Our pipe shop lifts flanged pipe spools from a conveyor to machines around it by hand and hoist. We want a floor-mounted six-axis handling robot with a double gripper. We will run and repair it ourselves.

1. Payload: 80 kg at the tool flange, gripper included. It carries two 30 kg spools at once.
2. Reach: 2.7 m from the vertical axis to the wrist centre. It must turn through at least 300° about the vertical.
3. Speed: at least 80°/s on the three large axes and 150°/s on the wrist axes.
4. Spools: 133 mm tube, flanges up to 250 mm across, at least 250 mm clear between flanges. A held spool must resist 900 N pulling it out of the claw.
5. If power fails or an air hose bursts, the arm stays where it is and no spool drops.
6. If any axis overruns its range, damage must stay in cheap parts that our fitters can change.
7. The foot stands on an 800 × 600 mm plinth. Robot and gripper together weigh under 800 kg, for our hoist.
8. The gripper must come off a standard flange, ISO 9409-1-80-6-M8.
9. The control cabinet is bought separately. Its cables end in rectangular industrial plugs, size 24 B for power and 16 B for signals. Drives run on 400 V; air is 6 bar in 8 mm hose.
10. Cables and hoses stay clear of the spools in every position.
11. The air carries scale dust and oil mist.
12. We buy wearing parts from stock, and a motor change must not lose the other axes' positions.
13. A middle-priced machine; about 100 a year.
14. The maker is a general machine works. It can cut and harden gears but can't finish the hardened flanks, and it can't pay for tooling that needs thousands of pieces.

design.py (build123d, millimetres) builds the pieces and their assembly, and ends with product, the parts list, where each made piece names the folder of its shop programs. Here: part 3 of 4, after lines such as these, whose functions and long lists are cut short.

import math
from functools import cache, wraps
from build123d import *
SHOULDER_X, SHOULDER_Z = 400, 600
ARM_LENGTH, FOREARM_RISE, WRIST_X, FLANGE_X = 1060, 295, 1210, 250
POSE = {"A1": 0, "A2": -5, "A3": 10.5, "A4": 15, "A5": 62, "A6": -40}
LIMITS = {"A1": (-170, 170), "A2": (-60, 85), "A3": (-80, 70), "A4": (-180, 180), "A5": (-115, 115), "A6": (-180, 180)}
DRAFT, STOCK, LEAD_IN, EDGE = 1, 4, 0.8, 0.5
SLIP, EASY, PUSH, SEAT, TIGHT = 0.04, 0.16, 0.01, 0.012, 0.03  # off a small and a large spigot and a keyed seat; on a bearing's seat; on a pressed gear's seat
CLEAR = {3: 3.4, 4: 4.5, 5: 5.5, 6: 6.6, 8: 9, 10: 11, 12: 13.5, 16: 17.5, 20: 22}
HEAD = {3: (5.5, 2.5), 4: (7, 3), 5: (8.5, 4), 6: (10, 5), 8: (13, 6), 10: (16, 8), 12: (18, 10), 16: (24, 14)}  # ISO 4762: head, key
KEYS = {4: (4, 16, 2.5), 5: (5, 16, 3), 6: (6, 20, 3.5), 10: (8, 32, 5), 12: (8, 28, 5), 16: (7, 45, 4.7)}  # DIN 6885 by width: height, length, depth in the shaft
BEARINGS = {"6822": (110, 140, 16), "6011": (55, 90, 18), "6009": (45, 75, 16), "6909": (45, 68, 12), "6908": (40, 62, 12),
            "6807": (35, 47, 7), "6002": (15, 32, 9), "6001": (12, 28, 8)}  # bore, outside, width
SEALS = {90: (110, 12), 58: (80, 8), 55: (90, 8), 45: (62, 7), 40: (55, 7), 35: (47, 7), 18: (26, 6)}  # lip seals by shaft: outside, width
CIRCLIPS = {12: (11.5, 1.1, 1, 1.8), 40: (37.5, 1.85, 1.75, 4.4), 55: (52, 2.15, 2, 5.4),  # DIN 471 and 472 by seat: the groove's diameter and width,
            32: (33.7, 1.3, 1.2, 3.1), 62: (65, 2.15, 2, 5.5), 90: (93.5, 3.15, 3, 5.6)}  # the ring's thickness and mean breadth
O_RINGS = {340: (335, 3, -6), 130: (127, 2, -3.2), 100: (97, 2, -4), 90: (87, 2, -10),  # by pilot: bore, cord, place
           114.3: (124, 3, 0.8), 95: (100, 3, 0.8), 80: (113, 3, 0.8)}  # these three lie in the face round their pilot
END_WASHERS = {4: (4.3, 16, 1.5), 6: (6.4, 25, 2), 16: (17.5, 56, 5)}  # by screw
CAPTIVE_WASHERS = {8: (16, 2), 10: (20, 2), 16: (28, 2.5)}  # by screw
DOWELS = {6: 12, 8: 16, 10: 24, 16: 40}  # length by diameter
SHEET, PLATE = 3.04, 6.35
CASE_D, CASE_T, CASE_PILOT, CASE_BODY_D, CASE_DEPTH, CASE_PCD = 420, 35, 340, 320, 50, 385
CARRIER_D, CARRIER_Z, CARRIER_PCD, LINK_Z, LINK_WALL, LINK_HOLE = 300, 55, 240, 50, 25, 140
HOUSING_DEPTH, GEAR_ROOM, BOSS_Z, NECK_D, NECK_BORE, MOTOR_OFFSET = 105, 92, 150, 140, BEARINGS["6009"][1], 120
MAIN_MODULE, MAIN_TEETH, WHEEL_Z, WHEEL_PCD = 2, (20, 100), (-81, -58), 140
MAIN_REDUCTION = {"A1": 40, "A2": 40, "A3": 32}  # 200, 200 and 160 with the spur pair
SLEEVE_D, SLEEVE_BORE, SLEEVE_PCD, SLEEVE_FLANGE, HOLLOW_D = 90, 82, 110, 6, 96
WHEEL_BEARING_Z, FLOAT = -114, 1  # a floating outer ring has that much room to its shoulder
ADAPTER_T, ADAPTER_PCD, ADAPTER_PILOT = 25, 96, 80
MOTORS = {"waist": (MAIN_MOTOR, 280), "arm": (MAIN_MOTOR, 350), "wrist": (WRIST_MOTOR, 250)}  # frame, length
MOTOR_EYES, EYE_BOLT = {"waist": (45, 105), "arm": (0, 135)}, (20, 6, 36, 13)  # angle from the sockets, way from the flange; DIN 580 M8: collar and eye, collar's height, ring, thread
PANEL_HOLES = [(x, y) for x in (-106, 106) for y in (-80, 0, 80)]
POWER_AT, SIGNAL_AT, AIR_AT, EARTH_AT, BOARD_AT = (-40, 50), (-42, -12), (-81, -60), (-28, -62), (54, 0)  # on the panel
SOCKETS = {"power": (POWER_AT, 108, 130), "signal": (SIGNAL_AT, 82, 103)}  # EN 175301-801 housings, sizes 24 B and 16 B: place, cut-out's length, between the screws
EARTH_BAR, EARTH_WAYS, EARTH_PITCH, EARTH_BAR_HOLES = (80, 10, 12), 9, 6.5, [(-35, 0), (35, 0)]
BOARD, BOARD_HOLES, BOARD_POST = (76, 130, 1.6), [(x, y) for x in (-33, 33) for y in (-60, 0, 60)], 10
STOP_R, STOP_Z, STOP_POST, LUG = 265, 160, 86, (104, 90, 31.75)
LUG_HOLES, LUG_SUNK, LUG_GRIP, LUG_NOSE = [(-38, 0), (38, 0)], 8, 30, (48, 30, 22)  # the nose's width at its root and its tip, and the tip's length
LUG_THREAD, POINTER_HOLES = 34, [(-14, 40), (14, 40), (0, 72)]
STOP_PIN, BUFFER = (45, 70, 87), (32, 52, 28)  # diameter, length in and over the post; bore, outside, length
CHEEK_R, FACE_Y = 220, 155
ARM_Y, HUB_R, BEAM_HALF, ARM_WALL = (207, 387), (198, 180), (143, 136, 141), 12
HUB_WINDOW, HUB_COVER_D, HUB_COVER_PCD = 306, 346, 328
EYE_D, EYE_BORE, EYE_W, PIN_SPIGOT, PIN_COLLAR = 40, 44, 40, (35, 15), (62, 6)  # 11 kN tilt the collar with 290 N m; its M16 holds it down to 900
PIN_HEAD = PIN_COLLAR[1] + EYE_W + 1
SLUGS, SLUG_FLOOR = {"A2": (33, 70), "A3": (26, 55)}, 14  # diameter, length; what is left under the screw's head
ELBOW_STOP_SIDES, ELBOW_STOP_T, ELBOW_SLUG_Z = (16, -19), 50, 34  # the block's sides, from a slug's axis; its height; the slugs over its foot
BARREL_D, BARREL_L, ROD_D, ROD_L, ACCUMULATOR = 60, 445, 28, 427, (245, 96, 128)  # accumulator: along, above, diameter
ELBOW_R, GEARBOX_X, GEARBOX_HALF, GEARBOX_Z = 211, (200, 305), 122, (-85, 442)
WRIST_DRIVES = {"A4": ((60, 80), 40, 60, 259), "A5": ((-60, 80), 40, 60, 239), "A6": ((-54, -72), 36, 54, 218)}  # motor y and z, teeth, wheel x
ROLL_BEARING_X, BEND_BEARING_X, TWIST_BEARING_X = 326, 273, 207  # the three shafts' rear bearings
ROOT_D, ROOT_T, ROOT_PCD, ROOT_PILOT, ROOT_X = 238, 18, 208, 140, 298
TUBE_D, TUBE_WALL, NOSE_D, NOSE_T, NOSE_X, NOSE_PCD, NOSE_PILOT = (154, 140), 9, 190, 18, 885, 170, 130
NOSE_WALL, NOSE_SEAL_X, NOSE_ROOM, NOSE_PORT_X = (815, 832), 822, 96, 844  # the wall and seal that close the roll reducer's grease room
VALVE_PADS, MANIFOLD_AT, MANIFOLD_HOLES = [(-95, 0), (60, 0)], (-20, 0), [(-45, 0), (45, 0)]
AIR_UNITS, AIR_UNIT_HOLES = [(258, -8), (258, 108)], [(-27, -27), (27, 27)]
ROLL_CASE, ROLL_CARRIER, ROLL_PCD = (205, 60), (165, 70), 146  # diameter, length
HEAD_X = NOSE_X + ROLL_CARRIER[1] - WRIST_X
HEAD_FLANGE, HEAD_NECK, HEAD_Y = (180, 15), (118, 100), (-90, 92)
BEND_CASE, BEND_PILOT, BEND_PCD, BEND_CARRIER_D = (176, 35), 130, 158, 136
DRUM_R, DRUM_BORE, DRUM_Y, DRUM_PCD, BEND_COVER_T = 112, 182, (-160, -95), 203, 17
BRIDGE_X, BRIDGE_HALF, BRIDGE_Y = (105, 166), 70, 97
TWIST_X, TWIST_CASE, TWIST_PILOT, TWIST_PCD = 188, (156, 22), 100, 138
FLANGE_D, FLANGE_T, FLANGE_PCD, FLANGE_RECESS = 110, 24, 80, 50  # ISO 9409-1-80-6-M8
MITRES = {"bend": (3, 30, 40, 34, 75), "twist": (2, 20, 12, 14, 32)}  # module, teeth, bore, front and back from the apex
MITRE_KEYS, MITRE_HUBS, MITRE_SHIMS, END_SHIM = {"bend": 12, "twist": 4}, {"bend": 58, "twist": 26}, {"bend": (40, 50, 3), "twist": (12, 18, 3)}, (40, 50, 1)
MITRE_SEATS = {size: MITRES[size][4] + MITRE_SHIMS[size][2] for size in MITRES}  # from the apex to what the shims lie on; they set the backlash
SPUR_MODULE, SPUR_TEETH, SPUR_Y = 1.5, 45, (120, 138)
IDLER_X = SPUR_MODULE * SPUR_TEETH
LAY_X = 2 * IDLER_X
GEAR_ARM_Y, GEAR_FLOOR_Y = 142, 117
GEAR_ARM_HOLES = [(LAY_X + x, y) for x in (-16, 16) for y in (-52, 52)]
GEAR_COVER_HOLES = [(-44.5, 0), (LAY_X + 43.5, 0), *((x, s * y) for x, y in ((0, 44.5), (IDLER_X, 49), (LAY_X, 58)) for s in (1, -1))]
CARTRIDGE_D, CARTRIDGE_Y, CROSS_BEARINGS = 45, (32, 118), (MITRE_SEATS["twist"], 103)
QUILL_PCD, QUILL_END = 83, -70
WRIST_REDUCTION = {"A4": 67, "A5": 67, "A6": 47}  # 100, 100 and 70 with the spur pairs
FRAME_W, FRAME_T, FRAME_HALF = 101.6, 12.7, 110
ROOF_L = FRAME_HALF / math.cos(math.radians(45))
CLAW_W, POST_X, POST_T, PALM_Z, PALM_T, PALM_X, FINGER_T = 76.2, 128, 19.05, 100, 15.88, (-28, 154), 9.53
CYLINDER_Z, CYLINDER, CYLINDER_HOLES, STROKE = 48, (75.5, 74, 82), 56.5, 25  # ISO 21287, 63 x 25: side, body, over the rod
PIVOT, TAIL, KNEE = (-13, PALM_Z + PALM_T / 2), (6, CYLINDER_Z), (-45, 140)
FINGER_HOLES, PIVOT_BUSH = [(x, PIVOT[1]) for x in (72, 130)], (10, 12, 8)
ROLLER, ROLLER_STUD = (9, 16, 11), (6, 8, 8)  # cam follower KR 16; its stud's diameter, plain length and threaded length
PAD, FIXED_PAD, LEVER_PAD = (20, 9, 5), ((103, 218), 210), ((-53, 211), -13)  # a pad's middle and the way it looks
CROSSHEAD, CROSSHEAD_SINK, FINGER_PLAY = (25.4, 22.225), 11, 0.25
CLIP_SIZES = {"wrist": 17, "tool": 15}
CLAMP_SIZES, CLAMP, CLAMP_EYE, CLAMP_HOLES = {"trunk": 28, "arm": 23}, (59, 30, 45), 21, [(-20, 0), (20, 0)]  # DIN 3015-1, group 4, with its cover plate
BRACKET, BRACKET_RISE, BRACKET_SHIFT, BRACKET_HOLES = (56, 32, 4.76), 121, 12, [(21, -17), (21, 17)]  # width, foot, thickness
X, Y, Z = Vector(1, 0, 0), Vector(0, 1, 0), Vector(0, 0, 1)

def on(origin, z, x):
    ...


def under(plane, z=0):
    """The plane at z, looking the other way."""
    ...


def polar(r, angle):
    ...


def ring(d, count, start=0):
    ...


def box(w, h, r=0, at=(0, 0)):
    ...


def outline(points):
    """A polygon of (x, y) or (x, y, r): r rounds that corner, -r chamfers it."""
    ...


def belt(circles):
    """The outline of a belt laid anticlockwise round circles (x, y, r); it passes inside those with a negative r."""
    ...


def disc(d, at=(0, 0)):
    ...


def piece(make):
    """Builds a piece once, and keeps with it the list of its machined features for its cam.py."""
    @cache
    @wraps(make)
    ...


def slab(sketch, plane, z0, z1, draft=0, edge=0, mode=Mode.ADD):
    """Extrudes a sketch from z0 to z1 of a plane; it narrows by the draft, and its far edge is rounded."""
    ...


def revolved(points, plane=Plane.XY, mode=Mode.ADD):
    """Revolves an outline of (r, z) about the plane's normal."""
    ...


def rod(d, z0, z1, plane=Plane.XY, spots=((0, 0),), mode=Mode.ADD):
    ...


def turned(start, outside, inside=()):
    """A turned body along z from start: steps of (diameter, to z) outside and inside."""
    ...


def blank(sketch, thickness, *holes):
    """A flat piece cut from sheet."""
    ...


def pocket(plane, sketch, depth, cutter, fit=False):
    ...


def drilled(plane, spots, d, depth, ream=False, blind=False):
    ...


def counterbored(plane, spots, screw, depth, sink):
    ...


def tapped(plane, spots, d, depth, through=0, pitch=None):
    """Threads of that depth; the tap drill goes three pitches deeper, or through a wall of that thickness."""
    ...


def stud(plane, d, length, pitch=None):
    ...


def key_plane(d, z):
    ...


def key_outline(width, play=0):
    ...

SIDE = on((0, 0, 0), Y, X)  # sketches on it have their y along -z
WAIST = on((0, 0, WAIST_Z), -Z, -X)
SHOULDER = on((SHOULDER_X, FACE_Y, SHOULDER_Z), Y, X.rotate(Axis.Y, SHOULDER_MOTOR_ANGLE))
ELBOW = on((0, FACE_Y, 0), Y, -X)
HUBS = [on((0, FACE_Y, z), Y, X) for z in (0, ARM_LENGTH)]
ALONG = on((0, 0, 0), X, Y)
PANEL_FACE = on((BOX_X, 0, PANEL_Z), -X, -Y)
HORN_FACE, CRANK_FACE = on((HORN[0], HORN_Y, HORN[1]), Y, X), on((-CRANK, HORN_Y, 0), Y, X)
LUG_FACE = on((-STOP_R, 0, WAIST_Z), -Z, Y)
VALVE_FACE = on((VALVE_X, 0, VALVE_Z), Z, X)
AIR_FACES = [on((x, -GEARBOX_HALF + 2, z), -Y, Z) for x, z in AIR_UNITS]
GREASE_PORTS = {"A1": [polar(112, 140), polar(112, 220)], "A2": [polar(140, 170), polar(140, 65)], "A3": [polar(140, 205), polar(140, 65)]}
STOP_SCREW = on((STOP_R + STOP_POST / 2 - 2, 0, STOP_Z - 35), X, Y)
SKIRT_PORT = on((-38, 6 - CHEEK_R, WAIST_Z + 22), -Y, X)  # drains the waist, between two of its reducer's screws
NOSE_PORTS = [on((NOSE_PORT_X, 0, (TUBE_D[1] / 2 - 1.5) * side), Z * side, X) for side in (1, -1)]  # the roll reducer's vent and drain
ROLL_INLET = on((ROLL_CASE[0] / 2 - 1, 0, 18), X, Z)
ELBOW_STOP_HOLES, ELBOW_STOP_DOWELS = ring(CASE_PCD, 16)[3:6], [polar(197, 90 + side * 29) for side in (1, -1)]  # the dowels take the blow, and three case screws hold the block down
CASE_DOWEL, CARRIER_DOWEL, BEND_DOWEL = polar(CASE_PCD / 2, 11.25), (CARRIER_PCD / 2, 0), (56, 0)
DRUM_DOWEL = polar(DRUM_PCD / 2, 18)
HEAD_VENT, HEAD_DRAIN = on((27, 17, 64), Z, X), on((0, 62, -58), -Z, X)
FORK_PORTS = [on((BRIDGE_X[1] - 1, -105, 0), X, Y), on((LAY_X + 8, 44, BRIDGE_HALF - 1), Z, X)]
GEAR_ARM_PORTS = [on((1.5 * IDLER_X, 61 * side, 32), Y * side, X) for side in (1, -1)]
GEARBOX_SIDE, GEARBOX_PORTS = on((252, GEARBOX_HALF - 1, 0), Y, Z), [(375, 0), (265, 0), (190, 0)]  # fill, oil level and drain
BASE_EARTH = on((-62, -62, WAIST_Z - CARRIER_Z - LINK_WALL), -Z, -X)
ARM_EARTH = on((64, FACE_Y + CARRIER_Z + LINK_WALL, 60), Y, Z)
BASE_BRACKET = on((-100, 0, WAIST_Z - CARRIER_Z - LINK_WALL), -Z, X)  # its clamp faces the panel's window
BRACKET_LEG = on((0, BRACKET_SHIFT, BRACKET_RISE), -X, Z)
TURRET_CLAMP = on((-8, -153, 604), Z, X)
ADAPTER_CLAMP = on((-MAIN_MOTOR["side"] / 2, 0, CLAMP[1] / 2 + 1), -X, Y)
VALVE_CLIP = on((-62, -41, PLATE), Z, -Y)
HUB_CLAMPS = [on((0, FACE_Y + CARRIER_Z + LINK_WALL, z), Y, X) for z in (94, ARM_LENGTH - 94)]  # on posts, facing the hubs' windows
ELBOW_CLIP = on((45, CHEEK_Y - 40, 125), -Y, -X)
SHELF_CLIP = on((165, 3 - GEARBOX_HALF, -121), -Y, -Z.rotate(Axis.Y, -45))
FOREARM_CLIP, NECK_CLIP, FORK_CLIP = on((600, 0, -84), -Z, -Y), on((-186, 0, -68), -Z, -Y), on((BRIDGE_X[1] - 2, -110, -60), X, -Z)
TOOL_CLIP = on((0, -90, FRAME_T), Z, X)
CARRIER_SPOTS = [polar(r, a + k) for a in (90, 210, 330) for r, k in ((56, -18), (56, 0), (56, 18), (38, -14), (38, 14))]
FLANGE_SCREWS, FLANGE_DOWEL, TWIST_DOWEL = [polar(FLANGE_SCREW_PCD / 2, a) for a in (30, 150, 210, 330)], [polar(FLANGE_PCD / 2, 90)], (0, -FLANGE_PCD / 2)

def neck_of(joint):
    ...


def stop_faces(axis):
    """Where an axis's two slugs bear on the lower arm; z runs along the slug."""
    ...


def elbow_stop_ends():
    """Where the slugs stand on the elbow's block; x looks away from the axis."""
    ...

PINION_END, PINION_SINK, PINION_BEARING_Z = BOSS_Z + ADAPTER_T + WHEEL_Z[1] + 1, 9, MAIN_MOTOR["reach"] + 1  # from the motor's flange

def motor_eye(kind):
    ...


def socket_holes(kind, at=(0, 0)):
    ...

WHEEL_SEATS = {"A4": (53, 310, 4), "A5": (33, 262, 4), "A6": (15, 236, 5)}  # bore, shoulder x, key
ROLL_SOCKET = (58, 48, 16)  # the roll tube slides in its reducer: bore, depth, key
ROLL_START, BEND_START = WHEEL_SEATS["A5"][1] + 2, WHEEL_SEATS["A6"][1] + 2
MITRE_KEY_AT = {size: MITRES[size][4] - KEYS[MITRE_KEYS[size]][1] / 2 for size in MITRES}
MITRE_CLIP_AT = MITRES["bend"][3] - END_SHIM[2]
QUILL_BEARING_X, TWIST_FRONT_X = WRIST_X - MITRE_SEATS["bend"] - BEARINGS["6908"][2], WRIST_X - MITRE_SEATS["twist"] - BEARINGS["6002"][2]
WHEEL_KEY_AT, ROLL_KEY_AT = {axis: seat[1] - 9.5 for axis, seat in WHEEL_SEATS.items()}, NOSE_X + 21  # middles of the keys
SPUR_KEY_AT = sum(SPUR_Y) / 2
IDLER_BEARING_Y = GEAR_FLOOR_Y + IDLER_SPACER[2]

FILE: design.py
# ================================================================ gripper
@piece
def make_gripper_plate():
    half, side, tab = FRAME_HALF + 4, FRAME_W / 2, TOOL_CLIP.origin.Y
    with BuildPart() as plate:
        blank(outline([(-half, -side, 3), (-12, -side, 5), (-12, tab - 12, 8), (12, tab - 12, 8), (12, -side, 5), (half, -side, 3), (half, side, 3), (-half, side, 3)]),
              FRAME_T, disc(40), *[disc(CLEAR[8], at) for at in ring(FLANGE_PCD, 6)])
        drilled(Plane.XY.offset(FRAME_T), FLANGE_DOWEL, 8.03, FRAME_T, ream=True)
        tapped(Plane.XY.offset(FRAME_T), [(0, tab)], 6, FRAME_T, FRAME_T)
    return plate.part


@piece
def make_roof_plate():
    with BuildPart() as plate:
        slab(outline([(0, 0), (FRAME_T, -FRAME_T), (ROOF_L - FRAME_T, -FRAME_T), (ROOF_L, 0)]), Plane.XZ, -FRAME_W / 2, FRAME_W / 2)
        for x, y in ring(FLANGE_PCD, 6):  # the flange screws go straight in through these
            if x > 0:
                pocket(Plane.XY, outline(box(35, 15, 7, (x * ROOF_L / FRAME_HALF + FRAME_T / 2, y))), FRAME_T + 0.5, 9.525)
    return plate.part


CYLINDER_SPOTS = [p[:2] for p in box(CYLINDER_HOLES, CYLINDER_HOLES)]


@piece
def make_claw_post():
    with BuildPart() as post:
        slab(outline(box(POST_T, CLAW_W, at=(POST_X + POST_T / 2, 0))), Plane.XY, 0, PALM_Z)
        drilled(on((POST_X + POST_T, 0, CYLINDER_Z), X, Y), CYLINDER_SPOTS, CLEAR[8], POST_T)
    return post.part


@piece
def make_palm():
    with BuildPart() as palm:
        slab(outline(box(PALM_X[1] - PALM_X[0], CLAW_W, at=(sum(PALM_X) / 2, 0))), Plane.XY, PALM_Z, PALM_Z + PALM_T)
        for side in (1, -1):
            tapped(on((0, side * CLAW_W / 2, PIVOT[1]), Y * side, X), [(x, 0) for x, _ in (PIVOT, *FINGER_HOLES)], 8, 16)
    return palm.part


def pad_seat(pad):
    """Both ends of the flat that a pad is bonded to."""
    at, angle = pad
    return [tuple(Vector(at) + Vector(polar(PAD[0] / 2 + 1, angle + turn)))[:2] for turn in (-90, 90)]


@piece
def make_fixed_finger():
    foot, top = PALM_Z - 2, PALM_Z + PALM_T + 2
    with BuildPart() as finger:
        blank(outline([(62, foot, 3), (140, foot, 3), (140, top, 3), (112, top, 6), (128, 196, 60), (108, 233, 4), *pad_seat(FIXED_PAD), (112, 184, 50), (92, top, 6), (62, top, 3)]), FINGER_T)
        drilled(Plane.XY.offset(FINGER_T), FINGER_HOLES, CLEAR[8], FINGER_T)
    return finger.part


SLOT_WAY = (Vector(TAIL) - Vector(PIVOT)).normalized()


@piece
def make_lever_finger():
    top, ends = Plane.XY.offset(FINGER_T), [Vector(TAIL) + SLOT_WAY * k for k in (-4.5, 1.5)]
    with BuildPart() as finger:
        blank(outline([(-3, 29, 12), (24, 37, 12), (-2, 114, 20), (-37, 145, 20), (-54, 182, 30), *pad_seat(LEVER_PAD), (-64, 226, 5), (-71, 179, 40), (-53, 134, 25), (-26, 102, 12)]), FINGER_T)
        drilled(top, [PIVOT], PIVOT_BUSH[1], FINGER_T, ream=True)
        drilled(top, [KNEE], CLEAR[6], FINGER_T)
        pocket(top, belt([(p.X, p.Y, ROLLER[1] / 2 + 0.05) for p in ends]), FINGER_T + 0.5, 9.525)
    return finger.part


@piece
def make_finger_spacer():
    length = CLAW_W + 2 * FINGER_PLAY
    with BuildPart() as spacer:
        turned(0, [(12.7, length)])
        tapped(Plane.XY.offset(length), [(0, 0)], 6, 13)
        tapped(under(Plane.XY), [(0, 0)], 6, 13)
    return spacer.part


@piece
def make_crosshead():
    d, plain, thread = ROLLER_STUD
    with BuildPart() as head:
        slab(outline(box(*CROSSHEAD)), Plane.XZ, -CLAW_W / 2, CLAW_W / 2)
        counterbored(on((-CROSSHEAD[0] / 2, 0, 0), -X, Y), [(0, 0)], 10, CROSSHEAD[0], CROSSHEAD_SINK)
        for side in (1, -1):
            seat = on((0, side * CLAW_W / 2, 0), Y * side, X)  # for a KR 16: its shank lies in a 6 H7 bore, ahead of the thread
            drilled(seat, [(0, 0)], d + PUSH, plain + 0.5, ream=True, blind=True)
            tapped(seat.offset(-plain - 0.5), [(0, 0)], d, thread + 1.5)
    return head.part


PUSH_LENGTH = POST_X - CYLINDER[2] - TAIL[0] - CROSSHEAD[0] / 2


@piece
def make_push_sleeve():
    with BuildPart() as sleeve:
        turned(0, [(19.05, PUSH_LENGTH)], [(10.5, PUSH_LENGTH)])
    return sleeve.part


CYLINDER_PORTS = [on((0, -CYLINDER[0] / 2, z), -Y, X) for z in (8.2, CYLINDER[1] - 8.2)]
SENSOR_SEATS = [on((x, 4 - CYLINDER[0] / 2, CYLINDER[1] / 2), -Y, Z) for x in (-17, 17)]


@piece
def make_cylinder():
    side, length, _ = CYLINDER
    with BuildPart() as body:
        slab(outline(box(side, side, 7.5)), Plane.XY, 0, length)
        with Locations((0, 0, length / 2)), PolarLocations(side / 2, 3, angular_range=270):
            Box(8, 5.2, length - 33, mode=Mode.SUBTRACT)  # sensor grooves
        for seat in SENSOR_SEATS:
            slab(outline(box(length - 33, 5.2)), seat, 0, 5, mode=Mode.SUBTRACT)
        rod(16.2, 16, length, mode=Mode.SUBTRACT)
        rod(50.2, 16, 26 + STROKE, mode=Mode.SUBTRACT)
        rod(6.8, 0, length, spots=CYLINDER_SPOTS, mode=Mode.SUBTRACT)
        tapped(under(Plane.XY), CYLINDER_SPOTS, 8, 16)
        for port in CYLINDER_PORTS:
            tapped(port, [(0, 0)], 9.73, 7.5, 7.5, pitch=0.907)  # G1/8
    return body.part


@piece
def make_cylinder_rod():
    with BuildPart() as ram:
        turned(16, [(50, 26), (16, CYLINDER[2])])
        tapped(Plane.XY.offset(CYLINDER[2]), [(0, 0)], 10, 16)
    return ram.part


# ================================================================ standard parts
@piece
def make_screw(d, length):
    head, key = HEAD[d]
    with BuildPart() as screw:
        revolved([(0, -length), (d / 2, -length, -0.1 * d), (d / 2, 0), (head / 2, 0), (head / 2, d, -0.1 * d), (0, d)])
        slab(outline(ring(key / math.cos(math.pi / 6), 6)), Plane.XY, 0.45 * d, d, mode=Mode.SUBTRACT)
    return screw.part


@piece
def make_washer_screw(d, length):
    (head, key), (wide, thick) = HEAD[d], CAPTIVE_WASHERS[d]
    with BuildPart() as screw:
        turned(0, [(wide, thick), (head, thick + d)])
        stud(Plane.XY, d, length - thick)
        slab(outline(ring(key / math.cos(math.pi / 6), 6)), Plane.XY.offset(thick), 0.45 * d, d, mode=Mode.SUBTRACT)
    return screw.part


@piece
def make_shoulder_screw():
    with BuildPart() as screw:  # ISO 7379, 10 x 10, M8
        turned(0, [(PIVOT_BUSH[0] - SLIP, 10), (16, 17)])
        stud(Plane.XY, 8, 13)
        slab(outline(ring(5.77, 6)), Plane.XY, 13, 17, mode=Mode.SUBTRACT)
    return screw.part


@piece
def make_roller_stud():
    (bore, _, width), (d, plain, thread) = ROLLER, ROLLER_STUD
    with BuildPart() as follower:  # KR 16
        turned(0, [(12.5, 0.5), (bore - SLIP, width + 0.7), (12.5, width + 1.2)])
        rod(d - PUSH, -plain, 0)
        stud(Plane.XY.offset(-plain), d, thread)
        slab(outline(ring(4.62, 6)), Plane.XY, width - 3, width + 2, mode=Mode.SUBTRACT)
    return follower.part


@piece
def make_pad():
    with BuildPart() as pad:
        slab(outline(box(*PAD[:2], 2)), Plane.XY, 0, PAD[2], edge=1)
    return pad.part


@piece
def make_sensor():
    with BuildPart() as sensor:
        slab(outline(box(28, 5.2)), Plane.XY, 0, 5)
    return sensor.part


@piece
def make_plug():
    with BuildPart() as plug:  # DIN 908, M10 x 1
        turned(0, [(14, 3)])
        stud(Plane.XY, 10, 8, 1)
        slab(outline(ring(5.77, 6)), Plane.XY, -2, 3, mode=Mode.SUBTRACT)
    return plug.part


@piece
def make_relief_valve():
    with BuildPart() as valve:
        slab(outline(ring(14 / math.cos(math.pi / 6), 6)), Plane.XY, 0, 7)
        revolved([(0, 7), (6.5, 7), (6.5, 14, 2), (0, 14)])
        stud(Plane.XY, 10, 8, 1)
    return valve.part


@piece
def make_eye_bolt():
    eye, collar, outer, thread = EYE_BOLT
    with BuildPart() as bolt:
        revolved([(0, 0), (eye / 2, 0), (eye / 2, collar / 2), (eye / 2 - 2, collar + 1), (0, collar + 1)])
        with Locations(on((0, 0, outer / 2 + 1), X, Z)):
            Torus((outer + eye) / 4, (outer - eye) / 4)
        stud(Plane.XY, 8, thread)
    return bolt.part


@piece
def make_standoff(d, length):
    with BuildPart() as post:
        slab(outline(ring(HEAD[d][0] / math.cos(math.pi / 6), 6)), Plane.XY, 0, length)
        stud(Plane.XY, d, 10 if d > 3 else 6)
        tapped(Plane.XY.offset(length), [(0, 0)], d, 2 * d + 1, 2 * d + 1)
    return post.part


@piece
def make_bearing_ring(number, outer):
    bore, d, width = BEARINGS[number]
    pitch, ball = (bore + d) / 4, min(0.14 * (d - bore), 0.3 * width)
    with BuildPart() as race:  # the inner ring carries the row of balls, which runs in the outer ring's groove
        if outer:
            turned(0, [(d, width)], [(2 * pitch + 1.4 * ball, 0.3), (2 * pitch + 0.1, width - 0.3), (2 * pitch + 1.4 * ball, width)])
        else:
            turned(0, [(2 * pitch - 1.4 * ball, 0.3), (2 * pitch, width - 0.3), (2 * pitch - 1.4 * ball, width)], [(bore, width)])
        row = 2 * ball + 0.08 * outer
        revolved(box(row, row, -0.3 * row, (pitch, width / 2)), mode=Mode.SUBTRACT if outer else Mode.ADD)
    return race.part


@piece
def make_bush(bore, d, length):
    with BuildPart() as bush:
        turned(0, [(d, length)], [(bore, length)])
    return bush.part


def make_buffer(pin, d, length):
    return make_bush(pin - 1, d, length)  # stretched onto its pin


@piece
def make_dowel(d):
    with BuildPart() as pin:
        turned(0, [(d, DOWELS[d])])
    return pin.part


@piece
def make_shaft_seal(shaft):
    r, outer, width = shaft / 2, SEALS[shaft][0] / 2, SEALS[shaft][1]
    wall = width / 6
    with BuildPart() as seal:  # open toward +z, where the grease is
        revolved([(r + wall / 2, 0), (outer, 0), (outer, width, -EDGE), (outer - wall, width), (outer - wall, wall), (r + 1.5 * wall, wall),
                  (r + 1.5 * wall, width - wall), (r, width - 1.5 * wall), (r, width - 2 * wall)])
    return seal.part


@piece
def make_o_ring(pilot):
    bore, cord, _ = O_RINGS[pilot]
    with BuildPart() as seal:
        Torus((bore + cord) / 2, cord / 2)
    return seal.part


@piece
def make_set_screw():
    with BuildPart() as screw:  # ISO 4026, M8 x 16
        turned(-16, [(8, 0)])
        slab(outline(ring(4.62, 6)), Plane.XY, -5, 0, mode=Mode.SUBTRACT)
    return screw.part


@piece
def make_circlip(seat):
    groove, _, thick, breadth = CIRCLIPS[seat]
    inner, outer = (groove - 2 * breadth, groove) if groove > seat else (groove, groove + 2 * breadth)
    with BuildPart() as clip:
        rod(outer, 0, thick)
        rod(inner, 0, thick, mode=Mode.SUBTRACT)
        slab(outline(box(seat / 2, seat / 5, at=(-seat / 2, 0))), Plane.XY, 0, thick, mode=Mode.SUBTRACT)
    return clip.part


@piece
def make_key(width):
    height, _, sunk = KEYS[width]
    with BuildPart() as key:
        slab(key_outline(width), Plane.XY, -sunk, height - sunk)
    return key.part


def clip_eye(d):
    return Vector(d / 2 + 12, 0, d / 2 + 2)

@piece
def make_clip(d):
    eye = clip_eye(d)
    with BuildPart() as clip:
        rod(d + 4, -7.5, 7.5, on(eye, Y, X))
        slab(outline(box(eye.X + 8, 15, at=(eye.X / 2 - 4, 0))), Plane.XY, 0, 2)
        rod(d, -7.5, 7.5, on(eye, Y, X), mode=Mode.SUBTRACT)
        rod(CLEAR[6], 0, 2, mode=Mode.SUBTRACT)
    return clip.part


@piece
def make_clamp(d, cap):
    """The lower half of a split clamp, or the upper one with its cover plate."""
    long, wide, high = CLAMP
    with BuildPart() as half:
        slab(outline(box(long, wide, 4)), Plane.XY, CLAMP_EYE, high if cap else 0)
        rod(d, -wide, wide, on((0, 0, CLAMP_EYE), Y, X), mode=Mode.SUBTRACT)
        drilled(Plane.XY.offset(high), CLAMP_HOLES, CLEAR[6], high)
    return half.part


PILOT_PORT = 28


@piece
def make_elbow_fitting():
    with BuildPart() as fitting:  # G1/8 with a throttle, for 6 mm hose and a 4 mm pilot hose
        slab(outline(ring(15, 6)), Plane.XY, 0, 5)
        rod(13, 5, 22)
        rod(9, 22, PILOT_PORT)
        rod(11, 0, 20, on((0, 0, 14), X, Y))
        stud(Plane.XY, 9.73, 6, 0.907)
    return fitting.part


@piece
def make_bulkhead_fitting():
    with BuildPart() as fitting:
        slab(outline(ring(22, 6)), Plane.XY, 0, 6)
        rod(14, 6, 14)
        stud(Plane.XY, 16, 20, 1)
        rod(6, -20, 14, mode=Mode.SUBTRACT)
    return fitting.part


@piece
def make_air_unit():
    with BuildPart() as unit:
        slab(outline(box(72, 72, 8)), Plane.XY, 0, 25, edge=2)
        revolved([(0, 25), (28, 25), (28, 44, 2), (24, 44), (24, 42), (0, 42)])
        rod(15, -46, 46, on((0, 0, 14), X, Y))  # push-in ports
        drilled(Plane.XY.offset(25), AIR_UNIT_HOLES, CLEAR[5], 25)
    return unit.part


VALVE_PORTS = [(x, y) for x in (-14, 14) for y in (-22, -4)]
VALVE_TOP, SENSOR_SOCKETS = 68, [(-14, 18), (14, 18)]


@piece
def make_manifold():
    with BuildPart() as manifold:
        slab(outline(box(104, 60, 3)), Plane.XY, 0, 22)
        rod(14, -64, 0, on((0, -16, 12), X, Y))  # supply
        rod(13, -62, 0, on((0, 16, 12), X, Y))  # M12 socket
        rod(13, 0, 74, on((0, 0, 12), X, Y), [(-18, 0), (18, 0)])  # silencers
        rod(10, 22, 24, spots=MANIFOLD_HOLES)
        drilled(Plane.XY.offset(24), MANIFOLD_HOLES, CLEAR[4], 24)
    return manifold.part


@piece
def make_valves():
    with BuildPart() as valves:
        slab(outline(box(58, 60, 2)), Plane.XY, 22, 26)
        for x in (-14, 14):
            slab(outline(box(24, 84, 2, (x, -6))), Plane.XY, 26, 56)
            slab(outline(box(26, 32, 3, (x, 50))), Plane.XY, 25, 78, edge=2)  # coil and plug
        rod(12, 56, VALVE_TOP, spots=VALVE_PORTS)
        rod(9, 56, VALVE_TOP, spots=SENSOR_SOCKETS)
    return valves.part


# ================================================================ assembly: where each copy lies, what carries it, and when it goes on
TURRET = Rot(0, 0, POSE["A1"])
ARM = TURRET * Pos(SHOULDER_X, 0, SHOULDER_Z) * Rot(0, POSE["A2"], 0)
UPPER = ARM * Pos(0, 0, ARM_LENGTH) * Rot(0, POSE["A3"], 0)
FOREARM = UPPER * Pos(0, 0, FOREARM_RISE)
WRIST = FOREARM * Pos(WRIST_X, 0, 0) * Rot(POSE["A4"], 0, 0)
FORK = WRIST * Rot(0, POSE["A5"], 0)
TOOL = FORK * Pos(FLANGE_X, 0, 0) * Rot(POSE["A6"], 0, 0) * on((0, 0, 0), X, -Z).location
PLACES, BODIES, JOINS, JOINTS, COUPLES, LOOPS, DRIVES, STEPS = {}, {"base": []}, [], [], [], [], [], [[]]
MOTOR_AT, CLIP_AT, SCREWS = {}, {}, set()
OVER = Rot(180, 0, 0)


def up(z):
    return Pos(0, 0, z)


def spin(angle):
    return Rot(0, 0, angle)


def point(place, at=(0, 0, 0)):
    return [round(v, 4) for v in (place * Pos(*at)).position]


def way(place, along=Z):
    return [round(v, 7) for v in (place * Pos(*along)).position - place.position]


def new_copy(name, body, place):
    PLACES.setdefault(name, []).append(place)
    BODIES.setdefault(body, []).append(f"{name}-{len(PLACES[name])}")
    return BODIES[body][-1]


def step(copies, place, side, travel):
    STEPS[-1].append({"put": copies, "from": way(place, side), "travel": travel} if STEPS[-1] else {"put": copies})
    return copies


def put(name, body, place, side=Z, travel=60):
    """One copy, which comes from that side of its place."""
    return step([new_copy(name, body, place)], place, side, travel)[0]


def unit(parts, side=Z, travel=60):
    return step([new_copy(*p) for p in parts], parts[0][2], side, travel)


def screws(d, length, body, place, spots=((0, 0),), aside=None, kind="Screw"):
    """Screws that go straight in; where something stands over them, aside gives the side from which each is brought to its hole."""
    if kind == "Screw":
        SCREWS.add((d, length))
    copies = [new_copy(f"{kind} M{d}x{length}", body, place * Pos(*at)) for at in spots]
    if aside:
        STEPS[-1] += [{"put": [copy], "path": [way(place, Z * (length + 2)), way(place, aside(Vector(at)))]} for copy, at in zip(copies, spots)]
    else:
        step(copies, place, Z, length + 2)
    return copies


def radially(at):
    return at.normalized() * 150


def begin():
    STEPS.append([])


def finish(name, place, side, travel):
    """Closes the group that was begun last, and brings it in."""
    steps = STEPS.pop()
    STEPS[-1].append({"group": name, "steps": steps})
    step([f"@{name}"], place, side, travel)


def press(*pairs):
    JOINS.extend([a, b, "press"] for a, b in pairs)


def bearing(number, inner, outer, place, side=Z, travel=50):
    return unit([(f"Bearing {number} inner ring", inner, place), (f"Bearing {number} outer ring", outer, place)], side, travel)


def key(width, body, shaft_place, d, z):
    return put(f"Key {width}", body, shaft_place * key_plane(d, z).location, Z, 8)


def o_ring(pilot, body, place, travel=70):
    put("O-ring {}x{}".format(*O_RINGS[pilot]), body, place * up(O_RINGS[pilot][2]), -Z, travel)


def circlip(seat, body, host, place, side=Z, travel=70):
    JOINS.append([put("Circlip" if seat == 32 else f"Circlip {seat}", body, place, side, travel), host, "snap"])


def lip_seal(shaft, body, host, place, side=Z, travel=70):
    press((put("Shaft seal" if shaft == SLEEVE_D else f"Shaft seal {shaft}", body, place, side, travel), host))


def dowel(d, body, host, joint, spot, side=Z):
    """Clocks a screwed joint; half of it is pressed into the host."""
    press((put(f"Dowel {d}", body, joint * Pos(*spot, -DOWELS[d] / 2), side, DOWELS[d]), host))


def carrier_dowel(d, body, joint, spot, side=Z):
    """Clocks a link on a reducer's carrier. It is pushed in by hand, which spares the reducer's bearings, and is shut in between a blind hole and a blind slot."""
    put(f"Dowel {d}", body, joint * Pos(*spot, -DOWELS[d] / 2), side, DOWELS[d])


def end_screw(d, length, body, place):
    put(f"End washer M{d}", body, place, Z, 25)
    screws(d, length, body, place * up(END_WASHERS[d][2]))


def mitre(size, body, shaft, apex):
    """A mitre gear pushed onto its key against its shims, and held at the front."""
    *_, bore, front, back = MITRES[size]
    put(f"{size.capitalize()} shims", body, apex * up(back), -Z, 60)
    seat = apex * key_plane(bore, MITRE_KEY_AT[size]).location  # the key is brought in along the shaft
    STEPS[-1].append({"put": [new_copy(f"Key {MITRE_KEYS[size]}", body, seat)], "path": [way(seat, Z * (KEYS[MITRE_KEYS[size]][2] + 0.3)), way(apex, -Z * back)]})
    gear = put(f"{size.capitalize()} mitre gear", body, apex, -Z, 60)
    if size == "bend":
        put("End shim", body, apex * up(MITRE_CLIP_AT), -Z, 20)
        circlip(bore, body, shaft, apex * up(MITRE_CLIP_AT) * OVER, Z, 20)
    else:
        end_screw(4, 10, body, apex * up(front) * OVER)
    return gear


def hinge(name, carrier, body, place, **more):
    if name in LIMITS:
        more["range"] = [limit - POSE[name] for limit in LIMITS[name]]
    JOINTS.append({"name": name, "type": "hinge", "on": carrier, "moves": body, "at": point(place), "axis": way(place), **more})


def geared(follows, drive, ratio, between, **more):
    COUPLES.append({"follows": follows, "drive": drive, "ratio": ratio, "between": between, **more})


def meshed(bearing_angle, phase, teeth, mate):
    """The phase of a gear of mate teeth that lies at that angle from one of teeth."""
    return bearing_angle + 180 + 180 / mate + (bearing_angle - phase) * teeth / mate


def held(name, copy, place, eye):
    CLIP_AT[name] = {"by": copy, "after": copy, "at": point(place, eye), "along": way(place, Y)}


def clip(name, size, body, place, post=0):
    """A clip that is sprung round the laid harness and screwed down."""
    if post:
        put(f"Standoff M6x{post}", body, place, Z, 14)
    place = place * up(post)
    held(name, put(f"Cable clip {CLIP_SIZES[size]}", body, place, Z, 10), place, clip_eye(CLIP_SIZES[size]))
    screws(6, 10, body, place * up(2))


def clamp(name, size, body, place, screw=60):
    """A split clamp: one half is slid under the laid harness, and the other screwed down on it."""
    put(f"Cable clamp {CLAMP_SIZES[size]}", body, place, Z, 10)
    held(name, put(f"Cable clamp {CLAMP_SIZES[size]} cap", body, place, Z, 20), place, Z * CLAMP_EYE)
    screws(6, screw, body, place * up(CLAMP[2]), CLAMP_HOLES)


def motor(axis, kind, link, place, turn, phase, pinion):
    """A motor with its pinion keyed on, screwed to a link."""
    frame, rotor, name = MOTORS[kind][0], f"{axis} rotor", f"{kind.capitalize()} motor"
    o_ring(frame["pilot"], link, place)
    begin()
    parts = unit([(name, link, place * spin(turn)), (f"{name} rotor", rotor, place * spin(phase))])
    key(frame["key"], rotor, place * spin(phase), frame["shaft"], frame["key_at"])
    if kind == "wrist":
        gear = put(pinion, rotor, place * spin(phase), Z, 70)
        end_screw(frame["end"], 16, rotor, place * up(frame["reach"] + 1))
    else:
        begin()
        gear = put(pinion, rotor, place * spin(phase))
        press((bearing("6009", rotor, link, place * up(PINION_BEARING_Z), Z, 70)[0], gear))
        finish(f"{axis} pinion", place, Z, 70)
        screws(frame["end"], 65, rotor, place * up(PINION_END - PINION_SINK))
    finish(f"{axis} motor", place, -Z, 130)
    screws(frame["screw"], 25 if kind == "wrist" else 40, link, place * up(-frame["flange"]) * OVER, ring(frame["pcd"], 4, 45))
    if kind in MOTOR_EYES:
        put("Eye bolt", link, place * spin(turn) * motor_eye(kind).location * spin(45), Z, 20)
    hinge(rotor, link, rotor, place)
    MOTOR_AT[axis] = (parts, kind, place * spin(turn))
    return gear


def main_drive(axis, housing, link, driven, place, out, kind, turn, sense):
    """Reducer, gears, sleeve and motor of a main joint; place lies on the housing's link, out on the other."""
    shaft, pad, name = f"{axis} input", place * Pos(MOTOR_OFFSET, 0, -BOSS_Z), "Elbow reducer" if axis == "A3" else "Main reducer"
    begin()
    case, carrier, hollow = unit([(f"{name} case", link, place), (f"{name} carrier", driven, out), (f"{name} input", shaft, place)])
    dowel(10, link, case, place, CASE_DOWEL, -Z)
    for at in ELBOW_STOP_DOWELS if axis == "A3" else []:
        dowel(16, link, case, place * up(CASE_T), at)
    o_ring(CASE_PILOT, link, place)
    wheel = put("Centre gear", shaft, place, -Z, 20)
    screws(6, 30, shaft, place * up(WHEEL_Z[0]) * OVER, ring(WHEEL_PCD, 8))
    press((bearing("6822", shaft, link, place * up(WHEEL_BEARING_Z), -Z)[0], wheel))
    finish(f"{axis} reducer", place, Z, 130)
    screws(12, 60, link, place * up(CASE_T), [at for at in ring(CASE_PCD, 16) if axis != "A3" or at not in ELBOW_STOP_HOLES])
    lip_seal(SLEEVE_D, link, housing, place * up(3 - BOSS_Z), -Z, 20)
    begin()
    put("Cable sleeve", driven, out)
    o_ring(SLEEVE_D, driven, out * up(CARRIER_Z), 210)
    finish(f"{axis} sleeve", out, Z, 220)
    screws(6, 16, driven, out * up(CARRIER_Z + SLEEVE_FLANGE), ring(SLEEVE_PCD, 4, 45))
    for at in GREASE_PORTS[axis]:
        put("Grease plug", link, place * up(1 - HOUSING_DEPTH) * OVER * Pos(*at), Z, 12)
    begin()
    put("Motor adapter", link, pad * OVER)
    o_ring(ADAPTER_PILOT, link, pad * OVER)
    finish(f"{axis} adapter", pad * OVER, Z, 20)
    screws(10, 30, link, pad * OVER * up(ADAPTER_T - 15), ring(ADAPTER_PCD, 6, 30))
    pinion = motor(axis, kind, link, pad * up(-ADAPTER_T), turn, 180 / MAIN_TEETH[0], "Main pinion")
    hinge(shaft, link, shaft, place)
    geared(shaft, axis, -MAIN_REDUCTION[axis] * sense, [hollow, carrier], unit=True)
    geared(f"{axis} rotor", shaft, -MAIN_TEETH[1] / MAIN_TEETH[0], [pinion, wheel])


def carrier_screws(link, out):
    screws(16, 50, link, out * up(CARRIER_Z + LINK_WALL), ring(CARRIER_PCD, 12, 15), kind="Washer screw")


PANEL_AT = PANEL_FACE.location
BOARD_PLACE, EARTH_PLACE = PANEL_AT * Pos(*BOARD_AT, -BOARD_POST) * OVER, PANEL_AT * Pos(*EARTH_AT) * OVER


def build_base():
    stop, lug = Pos(STOP_R, 0, STOP_Z), TURRET * LUG_FACE.location * Rot(90, 0, 0) * up(-LUG[2] / 2)
    put("Base", "base", Location())
    press((put("Stop pin", "base", stop, Z, 80), put("Stop buffer", "base", stop * up(STOP_PIN[2]))))
    put("Set screw", "base", STOP_SCREW.location * up(16 + STOP_R + (STOP_PIN[0] - EASY) / 2 - STOP_SCREW.origin.X), Z, 30)
    carrier_dowel(10, "base", WAIST.location * up(CARRIER_Z), CARRIER_DOWEL, -Z)
    begin()
    turret = put("Turret", "turret", TURRET)
    main_drive("A1", turret, "turret", "base", TURRET * WAIST.location, WAIST.location, "waist", -90, 1)
    put("Grease plug", "turret", TURRET * SKIRT_PORT.location, Z, 12)
    put("Stop lug", "turret", lug, Y, 20)
    screws(16, 70, "turret", TURRET * LUG_FACE.location * up(LUG_GRIP), LUG_HOLES)
    put("Lug shield", "turret", lug * up(LUG[2]), Z, 20)
    screws(5, 12, "turret", lug * up(LUG[2] + SHEET), POINTER_HOLES)
    finish("turret", TURRET, Z, 120)
    carrier_screws("base", WAIST.location)
    put("Base cable bracket", "base", BASE_BRACKET.location, Z, 280)
    screws(8, 20, "base", BASE_BRACKET.location * up(BRACKET[2]), BRACKET_HOLES)
    main_drive("A2", turret, "turret", "lower arm", TURRET * SHOULDER.location, ARM * HUBS[0].location, "arm", -90, 1)
    hinge("A1", "base", "turret", TURRET)


def close_clamps():
    """The harnesses are threaded first, and then clamped from the base outward; the inner clamps are reached through the open windows."""
    clamp("base", "trunk", "base", BASE_BRACKET.location * BRACKET_LEG.location, 50)
    clamp("turret", "trunk", "turret", TURRET * TURRET_CLAMP.location)
    clamp("A2", "arm", "turret", TURRET * neck_of(SHOULDER).location * ADAPTER_CLAMP.location)
    for name, floor in zip(("arm low", "arm high"), HUB_CLAMPS):
        unit([("Standoff M6x50", "lower arm", ARM * floor.location * Pos(*at)) for at in CLAMP_HOLES], Z, 14)
        clamp(name, "arm", "lower arm", ARM * floor.location * up(50), 55)
    clamp("A3", "arm", "forearm", UPPER * neck_of(ELBOW).location * ADAPTER_CLAMP.location)
    clip("elbow", "wrist", "forearm", UPPER * ELBOW_CLIP.location, 100)
    clip("valves", "tool", "forearm", FOREARM * VALVE_FACE.location * VALVE_CLIP.location, 50)
    clip("shelf", "tool", "forearm", UPPER * SHELF_CLIP.location)
    clip("forearm", "tool", "forearm", FOREARM * FOREARM_CLIP.location, 50)
    clip("neck", "tool", "wrist", WRIST * NECK_CLIP.location, 50)
    clip("fork", "tool", "fork", FORK * FORK_CLIP.location)
    clip("tool", "tool", "tool", TOOL * TOOL_CLIP.location)


def close_covers():
    """The covers go on when the harness is in; gives the earth screws."""
    earths = screws(6, 10, "base", BASE_EARTH.location) + screws(6, 10, "lower arm", ARM * ARM_EARTH.location)
    for hub in HUBS:
        rim = ARM * hub.location * up(ARM_Y[1] - FACE_Y)
        put("Hub cover", "lower arm", rim, Z, 20)
        screws(5, 12, "lower arm", rim * up(SHEET), ring(HUB_COVER_PCD, 8))
    begin()
    put("Connector panel", "base", PANEL_AT)
    for kind, (at, *_) in SOCKETS.items():
        put(f"{kind.capitalize()} socket", "base", PANEL_AT * Pos(*at, PLATE), Z, 20)
        screws(4, 10, "base", PANEL_AT * up(PLATE + 4), socket_holes(kind, at))
    put("Bulkhead fitting", "base", PANEL_AT * Pos(*AIR_AT, PLATE), Z, 30)
    put("Earth bar", "base", EARTH_PLACE, Z, 20)  # on a masked patch, so that it earths the panel
    screws(4, 20, "base", EARTH_PLACE * up(EARTH_BAR[2]), EARTH_BAR_HOLES)
    unit([("Standoff M3x10", "base", BOARD_PLACE * Pos(*at, -BOARD_POST)) for at in BOARD_HOLES], Z, 10)
    put("Encoder board", "base", BOARD_PLACE, Z, 20)
    screws(3, 6, "base", BOARD_PLACE * up(BOARD[2]), BOARD_HOLES)
    finish("connector panel", PANEL_AT, Z, 60)
    screws(6, 16, "base", PANEL_AT * up(PLATE), PANEL_HOLES)
    return earths


def crush_slug(axis, body, place):
    put(f"{axis} crush slug", body, place, Z, 20)
    screws(6, 25, body, place * up(SLUG_FLOOR))


def build_arm():
    carrier_dowel(10, "lower arm", ARM * HUBS[0].location * up(CARRIER_Z), CARRIER_DOWEL)
    begin()
    put("Lower arm", "lower arm", ARM)
    for seat in stop_faces("A2"):
        crush_slug("A2", "lower arm", ARM * seat.location)
    finish("lower arm", ARM, Y, 60)
    carrier_screws("lower arm", ARM * HUBS[0].location)
    hinge("A2", "turret", "lower arm", ARM * HUBS[0].location)
    carrier_dowel(10, "lower arm", ARM * HUBS[1].location * up(CARRIER_Z), CARRIER_DOWEL, -Z)
    begin()
    housing = put("Elbow housing", "forearm", UPPER)
    main_drive("A3", housing, "forearm", "lower arm", UPPER * ELBOW.location, ARM * HUBS[1].location, "arm", 180, -1)
    flange = UPPER * ELBOW.location * up(CASE_T)
    begin()
    put("Elbow stop", "forearm", flange)
    for seat in elbow_stop_ends():
        crush_slug("A3", "forearm", flange * seat.location)
    finish("elbow stop", flange, Z, 40)
    screws(12, 110, "forearm", flange * up(ELBOW_STOP_T), ELBOW_STOP_HOLES)
    for face in AIR_FACES:
        put("Air regulator", "forearm", UPPER * face.location, Z, 20)
        screws(5, 35, "forearm", UPPER * face.location * up(25), AIR_UNIT_HOLES)
    finish("elbow", UPPER, -Y, 60)
    carrier_screws("lower arm", ARM * HUBS[1].location)
    hinge("A3", "lower arm", "forearm", ARM * HUBS[1].location)


def build_balancer():
    seats = TURRET * HORN_FACE.location, ARM * CRANK_FACE.location
    rear, front = (seat * up(PIN_COLLAR[1] + EYE_W / 2 + 0.5) for seat in seats)
    line = (front.position - rear.position).normalized()
    barrel, ram = (on(eye.position, line.cross(Vector(way(rear))), line).location for eye in (rear, front))
    for link, seat in zip(("turret", "lower arm"), seats):
        put("Balancer pin", link, seat, Z, 20)
    begin()
    parts = unit([("Balancer cylinder", "balancer", barrel), ("Balancer rod", "balancer rod", ram)])
    for part, body, eye in zip(parts, ("balancer", "balancer rod"), (rear, front)):
        press((put("Balancer bush", body, eye * up(-EYE_W / 2)), part))
    finish("balancer", rear, Z, 200)
    for link, seat in zip(("turret", "lower arm"), seats):
        end_screw(16, 100, link, seat * up(PIN_HEAD))
    hinge("balancer", "turret", "balancer", rear)
    JOINTS.append({"name": "balancer rod", "type": "slide", "on": "balancer", "moves": "balancer rod", "at": point(barrel, (BARREL_L, 0, 0)), "axis": list(line), "range": [-1.5, 304]})  # what A2 uses of the 340 stroke; a crushed stop takes 27 more
    LOOPS.append({"between": ["balancer rod", "lower arm"], "at": point(front), "axis": way(front)})


def build_forearm():
    """The tube with its three nested shafts, the roll reducer and the wrist motors; gives the two mitre gears at the front."""
    axis, rolled = FOREARM * ALONG.location, WRIST * ALONG.location * up(-WRIST_X)
    nose, face, apex = axis * up(NOSE_X), rolled * up(WRIST_X + HEAD_X), WRIST * under(ALONG).location
    shafts, wheels = {}, {}

    def shaft(name, part, number, x, host, side):
        """A shaft with a bearing pressed on; the outer ring slides into its seat."""
        begin()
        shafts[name] = put(part, f"{name} shaft", rolled)
        press((bearing(number, f"{name} shaft", host, rolled * up(x), side, 90)[0], shafts[name]))
        finish(f"{name} shaft", axis, side, 1000)

    def wheel(name):
        bore, _, width = WHEEL_SEATS[name]
        key(width, f"{name} shaft", rolled, bore, WHEEL_KEY_AT[name])
        wheels[name] = put(f"{name} wheel", f"{name} shaft", rolled, -Z, 60)
        press((wheels[name], shafts[name]))

    dowel(10, "forearm", "Elbow housing-1", axis * up(GEARBOX_X[1]), (ROOT_PCD / 2, 0))
    begin()
    forearm = put("Forearm", "forearm", FOREARM)
    shaft("A4", "Roll tube", "6011", ROLL_BEARING_X, "forearm", -Z)
    circlip(55, "A4 shaft", shafts["A4"], rolled * up(ROLL_BEARING_X) * OVER)
    circlip(90, "forearm", forearm, axis * up(ROLL_BEARING_X) * OVER)
    lip_seal(55, "forearm", forearm, axis * up(ROLL_BEARING_X - 5) * OVER)
    wheel("A4")
    lip_seal(58, "forearm", forearm, axis * up(NOSE_SEAL_X), Z, 130)
    key(ROLL_SOCKET[2], "A4 shaft", rolled, ROLL_SOCKET[0], ROLL_KEY_AT)
    shaft("A5", "Bend tube", "6807", BEND_BEARING_X, "A4 shaft", -Z)
    lip_seal(35, "A4 shaft", shafts["A4"], rolled * up(ROLL_START + SEALS[35][1]) * OVER)
    wheel("A5")
    begin()
    case, carrier, hollow = unit([("Roll reducer case", "forearm", nose), ("Roll reducer carrier", "wrist", rolled * up(NOSE_X)), ("Roll reducer input", "A4 shaft", rolled * up(NOSE_X))])
    dowel(6, "forearm", case, nose, (NOSE_PCD / 2, 0), -Z)
    o_ring(NOSE_PILOT, "forearm", nose)
    finish("A4 reducer", nose, Z, 330)
    screws(8, 30, "forearm", nose * up(-NOSE_T) * OVER, ring(NOSE_PCD, 12, 15), radially)
    for port in (nose * ROLL_INLET.location, *(FOREARM * port.location for port in NOSE_PORTS)):
        put("Grease plug", "forearm", port, Z, 12)
    begin()
    quill = put("Quill", "wrist", face)
    lip_seal(40, "wrist", quill, rolled * up(QUILL_BEARING_X - SEALS[40][1] - 4))
    finish("quill", face, Z, 260)
    screws(5, 16, "wrist", face * up(8), ring(QUILL_PCD, 4, 45))
    circlip(40, "A5 shaft", shafts["A5"], rolled * up(QUILL_BEARING_X) * OVER, -Z)
    press((bearing("6908", "A5 shaft", "wrist", rolled * up(QUILL_BEARING_X), Z, 70)[0], shafts["A5"]))
    circlip(62, "wrist", quill, rolled * up(WRIST_X - MITRE_SEATS["bend"]))
    mitres = [mitre("bend", "A5 shaft", shafts["A5"], apex)]
    shaft("A6", "Twist shaft", "6002", TWIST_FRONT_X, "A5 shaft", Z)
    circlip(32, "A5 shaft", shafts["A5"], rolled * up(WRIST_X - MITRE_SEATS["twist"]))
    lip_seal(18, "A5 shaft", shafts["A5"], rolled * up(BEND_START + SEALS[18][1]) * OVER)
    wheel("A6")
    press((bearing("6001", "A6 shaft", "forearm", rolled * up(TWIST_BEARING_X), -Z)[0], shafts["A6"]))
    mitres.append(mitre("twist", "A6 shaft", shafts["A6"], apex))
    finish("forearm", axis, Z, 110)
    screws(10, 40, "forearm", axis * up(GEARBOX_X[1] + ROOT_T), ring(ROOT_PCD, 12, 15), radially, "Washer screw")  # 45 N m
    for at in GEARBOX_PORTS:
        put("Grease plug", "forearm", UPPER * GEARBOX_SIDE.location * Pos(*at), Z, 12)
    for name, (at, teeth, wheel_teeth, _) in WRIST_DRIVES.items():
        phase = meshed(math.degrees(math.atan2(at[1], at[0])), POSE["A4"], wheel_teeth, teeth)
        pinion = motor(name, "wrist", "forearm", axis * Pos(*at, GEARBOX_X[0]), 90 if at[1] > 0 else 180, phase, f"{name} pinion")
        hinge(f"{name} shaft", "forearm", f"{name} shaft", axis * up(ROOT_X))
        geared(f"{name} rotor", f"{name} shaft", -wheel_teeth / teeth, [pinion, wheels[name]])
    hinge("A4", "forearm", "wrist", face)
    geared("A4 shaft", "A4", -WRIST_REDUCTION["A4"], [hollow, carrier], unit=True)
    return mitres


def cartridge(body, link, housing, place):
    """A cross shaft in its sleeve, with its mitre gear, pressed into a housing."""
    begin()
    shaft = put("Cross shaft", body, place)
    races = [bearing("6002", body, link, place * up(y), side) for y, side in zip(CROSS_BEARINGS, (-Z, Z))]
    sleeve = put("Bearing sleeve", link, place, -Z, 100)
    circlip(32, link, sleeve, place * up(CROSS_BEARINGS[1] + BEARINGS["6002"][2]))
    gear = mitre("twist", body, shaft, place)
    finish(body, place, Z, 100)
    press((sleeve, housing), *((inner, shaft) for inner, _ in races))
    hinge(body, "fork", body, place * up(CROSS_BEARINGS[1]))
    return shaft, sleeve, gear


def build_wrist(bend_mitre, twist_mitre):
    drum, side, nose = WRIST * under(SIDE).location, FORK * SIDE.location, FORK * ALONG.location
    cross_phase = 180 / MITRES["twist"][1] - POSE["A5"]
    idler_phase = meshed(0, cross_phase, SPUR_TEETH, SPUR_TEETH)
    lay_phase = meshed(0, idler_phase, SPUR_TEETH, SPUR_TEETH)
    cross, idle, lay = side * spin(cross_phase), side * Pos(IDLER_X, 0) * spin(idler_phase), side * Pos(LAY_X, 0) * spin(lay_phase)
    carrier_dowel(6, "wrist", WRIST * ALONG.location * up(HEAD_X), (ROLL_PCD / 2, 0))
    head = put("Wrist head", "wrist", WRIST, X, 260)
    screws(8, 30, "wrist", WRIST * ALONG.location * up(HEAD_X + HEAD_FLANGE[1]), ring(ROLL_PCD, 12, 15), radially)
    put("Grease plug", "wrist", WRIST * HEAD_DRAIN.location, Z, 12)
    put("Relief valve", "wrist", WRIST * HEAD_VENT.location, Z, 12)
    cross_shaft, trunnion, cross_mitre = cartridge("cross shaft", "wrist", head, cross)

    def reducer(axis, size, link, driven, case, carrier, apex):
        body, name = f"{axis} input", f"{size.capitalize()} reducer"
        pilot, pcd = (BEND_PILOT, BEND_PCD) if size == "bend" else (TWIST_PILOT, TWIST_PCD)
        begin()
        parts = unit([(f"{name} case", link, case), (f"{name} carrier", driven, carrier), (f"{name} input", body, apex)])
        dowel(6, link, parts[0], case, (pcd / 2, 0), -Z)
        o_ring(pilot, link, case)
        gear = mitre(size, body, parts[2], apex)
        finish(f"{axis} reducer", case, Z, 70)
        hinge(body, link, body, case)
        geared(body, axis, WRIST_REDUCTION[axis] * (1 if axis == "A5" else -1), [parts[2], parts[1]], unit=True)
        return gear

    bend_gear = reducer("A5", "bend", "wrist", "fork", drum * up(-HEAD_Y[0]), side * OVER * up(-HEAD_Y[0]), drum * spin(180 / MITRES["bend"][1]))
    screws(8, 45, "wrist", drum * up(BEND_CASE[1] - HEAD_Y[0]), ring(BEND_PCD, 12, 15))
    fork, cover = put("Fork", "fork", FORK, -Y, 280), side * OVER * up(-DRUM_Y[0])
    carrier_dowel(6, "fork", cover, BEND_DOWEL)
    begin()
    lid = put("Bend cover", "fork", cover)
    dowel(6, "fork", lid, cover, DRUM_DOWEL, -Z)
    finish("bend cover", cover, Z, 20)
    screws(8, 25, "fork", cover * up(BEND_COVER_T - 4), CARRIER_SPOTS)
    screws(6, 25, "fork", cover * up(BEND_COVER_T - 6), ring(DRUM_PCD, 10))
    put("Grease plug", "fork", cover * up(BEND_COVER_T), Z, 12)
    lay_shaft, _, lay_mitre = cartridge("lay shaft", "fork", fork, lay)
    press((bearing("6909", "wrist", "fork", side * up(BRIDGE_Y))[0], trunnion))  # its outer ring floats in the gear arm
    arm = put("Gear arm", "fork", side * up(BRIDGE_Y))
    screws(8, 50, "fork", side * up(GEAR_ARM_Y - 11), GEAR_ARM_HOLES)
    lip_seal(CARTRIDGE_D, "fork", arm, side * up(GEAR_FLOOR_Y - SEALS[CARTRIDGE_D][1]))
    spurs = []
    for body, shaft, place in (("cross shaft", cross_shaft, cross), ("lay shaft", lay_shaft, lay)):
        key(4, body, place, MITRES["twist"][2], SPUR_KEY_AT)
        spurs.append(put("Spur gear", body, place, Z, 30))
        circlip(12, body, shaft, place * up(SPUR_Y[1]), Z, 10)
    begin()
    idler = put("Idler", "idler", idle)
    _, outer = bearing("6002", "fork", "idler", idle * up(IDLER_BEARING_Y))
    circlip(32, "idler", idler, idle * up(IDLER_BEARING_Y + BEARINGS["6002"][2]))
    pin = put("Idler pin", "fork", idle, Z, 45)
    put("Idler spacer", "fork", idle * up(GEAR_FLOOR_Y), -Z, 30)
    finish("idler", idle, Z, 50)
    press((outer, idler), (pin, arm))
    put("Gear cover", "fork", side * up(GEAR_ARM_Y), Z, 20)
    screws(4, 12, "fork", side * up(GEAR_ARM_Y + SHEET), GEAR_COVER_HOLES)
    for port in [FORK * port.location for port in FORK_PORTS] + [side * up(BRIDGE_Y) * port.location for port in GEAR_ARM_PORTS]:
        put("Grease plug", "fork", port, Z, 12)
    twist_gear = reducer("A6", "twist", "fork", "tool", nose * up(TWIST_X), TOOL * up(TWIST_X - FLANGE_X), nose * up(LAY_X) * spin(180 / MITRES["twist"][1] - lay_phase))
    screws(6, 35, "fork", nose * up(TWIST_X + TWIST_CASE[1]), ring(TWIST_PCD, 12, 15))
    carrier_dowel(6, "tool", TOOL * up(-FLANGE_T), TWIST_DOWEL)
    put("Tool flange", "tool", TOOL * up(-FLANGE_T), Z, 20)
    screws(10, 30, "tool", TOOL * up(-11), FLANGE_SCREWS)
    hinge("A5", "wrist", "fork", side * up(HEAD_Y[0]))
    hinge("A6", "fork", "tool", TOOL * up(-FLANGE_T))
    hinge("idler", "fork", "idler", idle * up(IDLER_BEARING_Y))
    geared("A5 shaft", "A5 input", 1, [bend_mitre, bend_gear])
    geared("lay shaft", "A6 input", -1, [lay_mitre, twist_gear])
    geared("idler", "lay shaft", -1, [idler, spurs[1]])
    geared("cross shaft", "idler", -1, [spurs[0], idler])
    geared("A6 shaft", "cross shaft", 1, [twist_mitre, cross_mitre])


CLAWS = [TOOL * spin(turn) * up(FRAME_T + FRAME_HALF) * Rot(0, 45, 0) for turn in (0, 180)]
CYLINDERS = [claw * on((POST_X, 0, CYLINDER_Z), -X, Z * side).location for claw, side in zip(CLAWS, (1, -1))]
FITTINGS = [place * port.location * spin(turn) for place, turn in zip(CYLINDERS, (180, 0)) for port in CYLINDER_PORTS]

SENSORS = [place * seat.location for place, seat in zip(CYLINDERS, SENSOR_SEATS)]


def build_gripper():
    press((put("Dowel", "tool", TOOL * Pos(*FLANGE_DOWEL[0], -9), Z, 20), "Tool flange-1"))
    begin()  # the frame is TIG welded
    plate = put("Gripper plate", "tool", TOOL)
    roofs = [put("Roof plate", "tool", claw, Z, 30) for claw in CLAWS]
    posts = [put("Claw post", "tool", claw, Z, 30) for claw in CLAWS]
    palms = [put("Palm", "tool", claw, Z, 20) for claw in CLAWS]
    JOINS.extend([a, b, "weld"] for a, b in (roofs, *zip(roofs, posts), *zip(posts, palms), *((plate, roof) for roof in roofs)))
    finish("gripper frame", TOOL, Z, 30)
    screws(8, 25, "tool", TOOL * up(FRAME_T), ring(FLANGE_PCD, 6))
    for n, (claw, cylinder) in enumerate(zip(CLAWS, CYLINDERS), 1):
        ram, lever, flat = f"claw {n} rod", f"claw {n} fingers", claw * Plane.XZ.location
        *parts, _ = unit([("Claw cylinder", "tool", cylinder), ("Claw cylinder rod", ram, cylinder), ("Cylinder sensor", "tool", SENSORS[n - 1])], Y, 100)
        screws(8, 35, "tool", cylinder * up(-POST_T) * OVER, CYLINDER_SPOTS, kind="Washer screw")  # 14 mm into the cylinder's 16 of thread
        unit([(name, "tool", place) for name, place in zip(("Check valve", "Elbow fitting"), FITTINGS[2 * n - 2:2 * n])], Z, 12)
        put("Push sleeve", ram, cylinder * up(CYLINDER[2]), Y, 60)
        crosshead = claw * Pos(TAIL[0], 0, TAIL[1])
        put("Crosshead", ram, crosshead, Y, 100)
        screws(10, 55, ram, crosshead * on((CROSSHEAD_SINK - CROSSHEAD[0] / 2, 0, 0), -X, Y).location)
        put("Finger spacer", lever, flat * Pos(*KNEE, -CLAW_W / 2 - FINGER_PLAY), Y, 30)
        for side in (1, -1):
            def outward(at, z):
                return flat * Pos(*at, side * z) * (OVER if side < 0 else Location())
            for name, body, play, (at, angle) in (("Fixed finger", "tool", 0, FIXED_PAD), ("Lever finger", lever, FINGER_PLAY, LEVER_PAD)):
                middle = flat * up(side * ((CLAW_W + FINGER_T) / 2 + play))
                begin()
                finger = put(name, body, middle * up(-FINGER_T / 2))
                JOINS.append([put("Finger pad", body, middle * Pos(*at) * spin(angle) * ALONG.location, Z, 10), finger, "glue"])
                if body == lever:
                    press((put("Pivot bush", lever, middle * Pos(*PIVOT, -PIVOT_BUSH[2] / 2), Z, 12), finger))
                finish(finger.lower(), middle, Z * side, 20)
            for at in FINGER_HOLES:
                screws(8, 20, "tool", outward(at, CLAW_W / 2 + FINGER_T))
            screws(6, 20, lever, outward(KNEE, CLAW_W / 2 + FINGER_PLAY + FINGER_T))
            put("Shoulder screw", "tool", outward(PIVOT, CLAW_W / 2), Z, 25)
            roller, tail = f"claw {n} {'near' if side > 0 else 'far'} roller", outward(TAIL, CLAW_W / 2)
            unit([("Cam follower stud", ram, tail), ("Cam follower roller", roller, tail * up(0.6))], Z, 30)
            hinge(roller, ram, roller, tail)
        hinge(lever, "tool", lever, flat * Pos(*PIVOT))
        JOINTS.append({"name": f"claw {n}", "type": "slide", "on": "tool", "moves": ram, "at": point(cylinder, (0, 0, CYLINDER[1])), "axis": way(cylinder), "range": [0, STROKE]})
        LOOPS.append({"between": [lever, ram], "type": "slot", "at": point(flat, TAIL), "axis": way(flat), "along": way(flat, SLOT_WAY)})
        DRIVES.append({"joint": f"claw {n}", "by": parts, "rated": 1500, "peak": 1750, "speed": 100})


build_base()
build_arm()
build_balancer()
build_wrist(*build_forearm())
build_gripper()
VALVES_AT = FOREARM * VALVE_FACE.location * Pos(*MANIFOLD_AT, PLATE)
put("Valve plate", "forearm", FOREARM * VALVE_FACE.location, Z, 20)
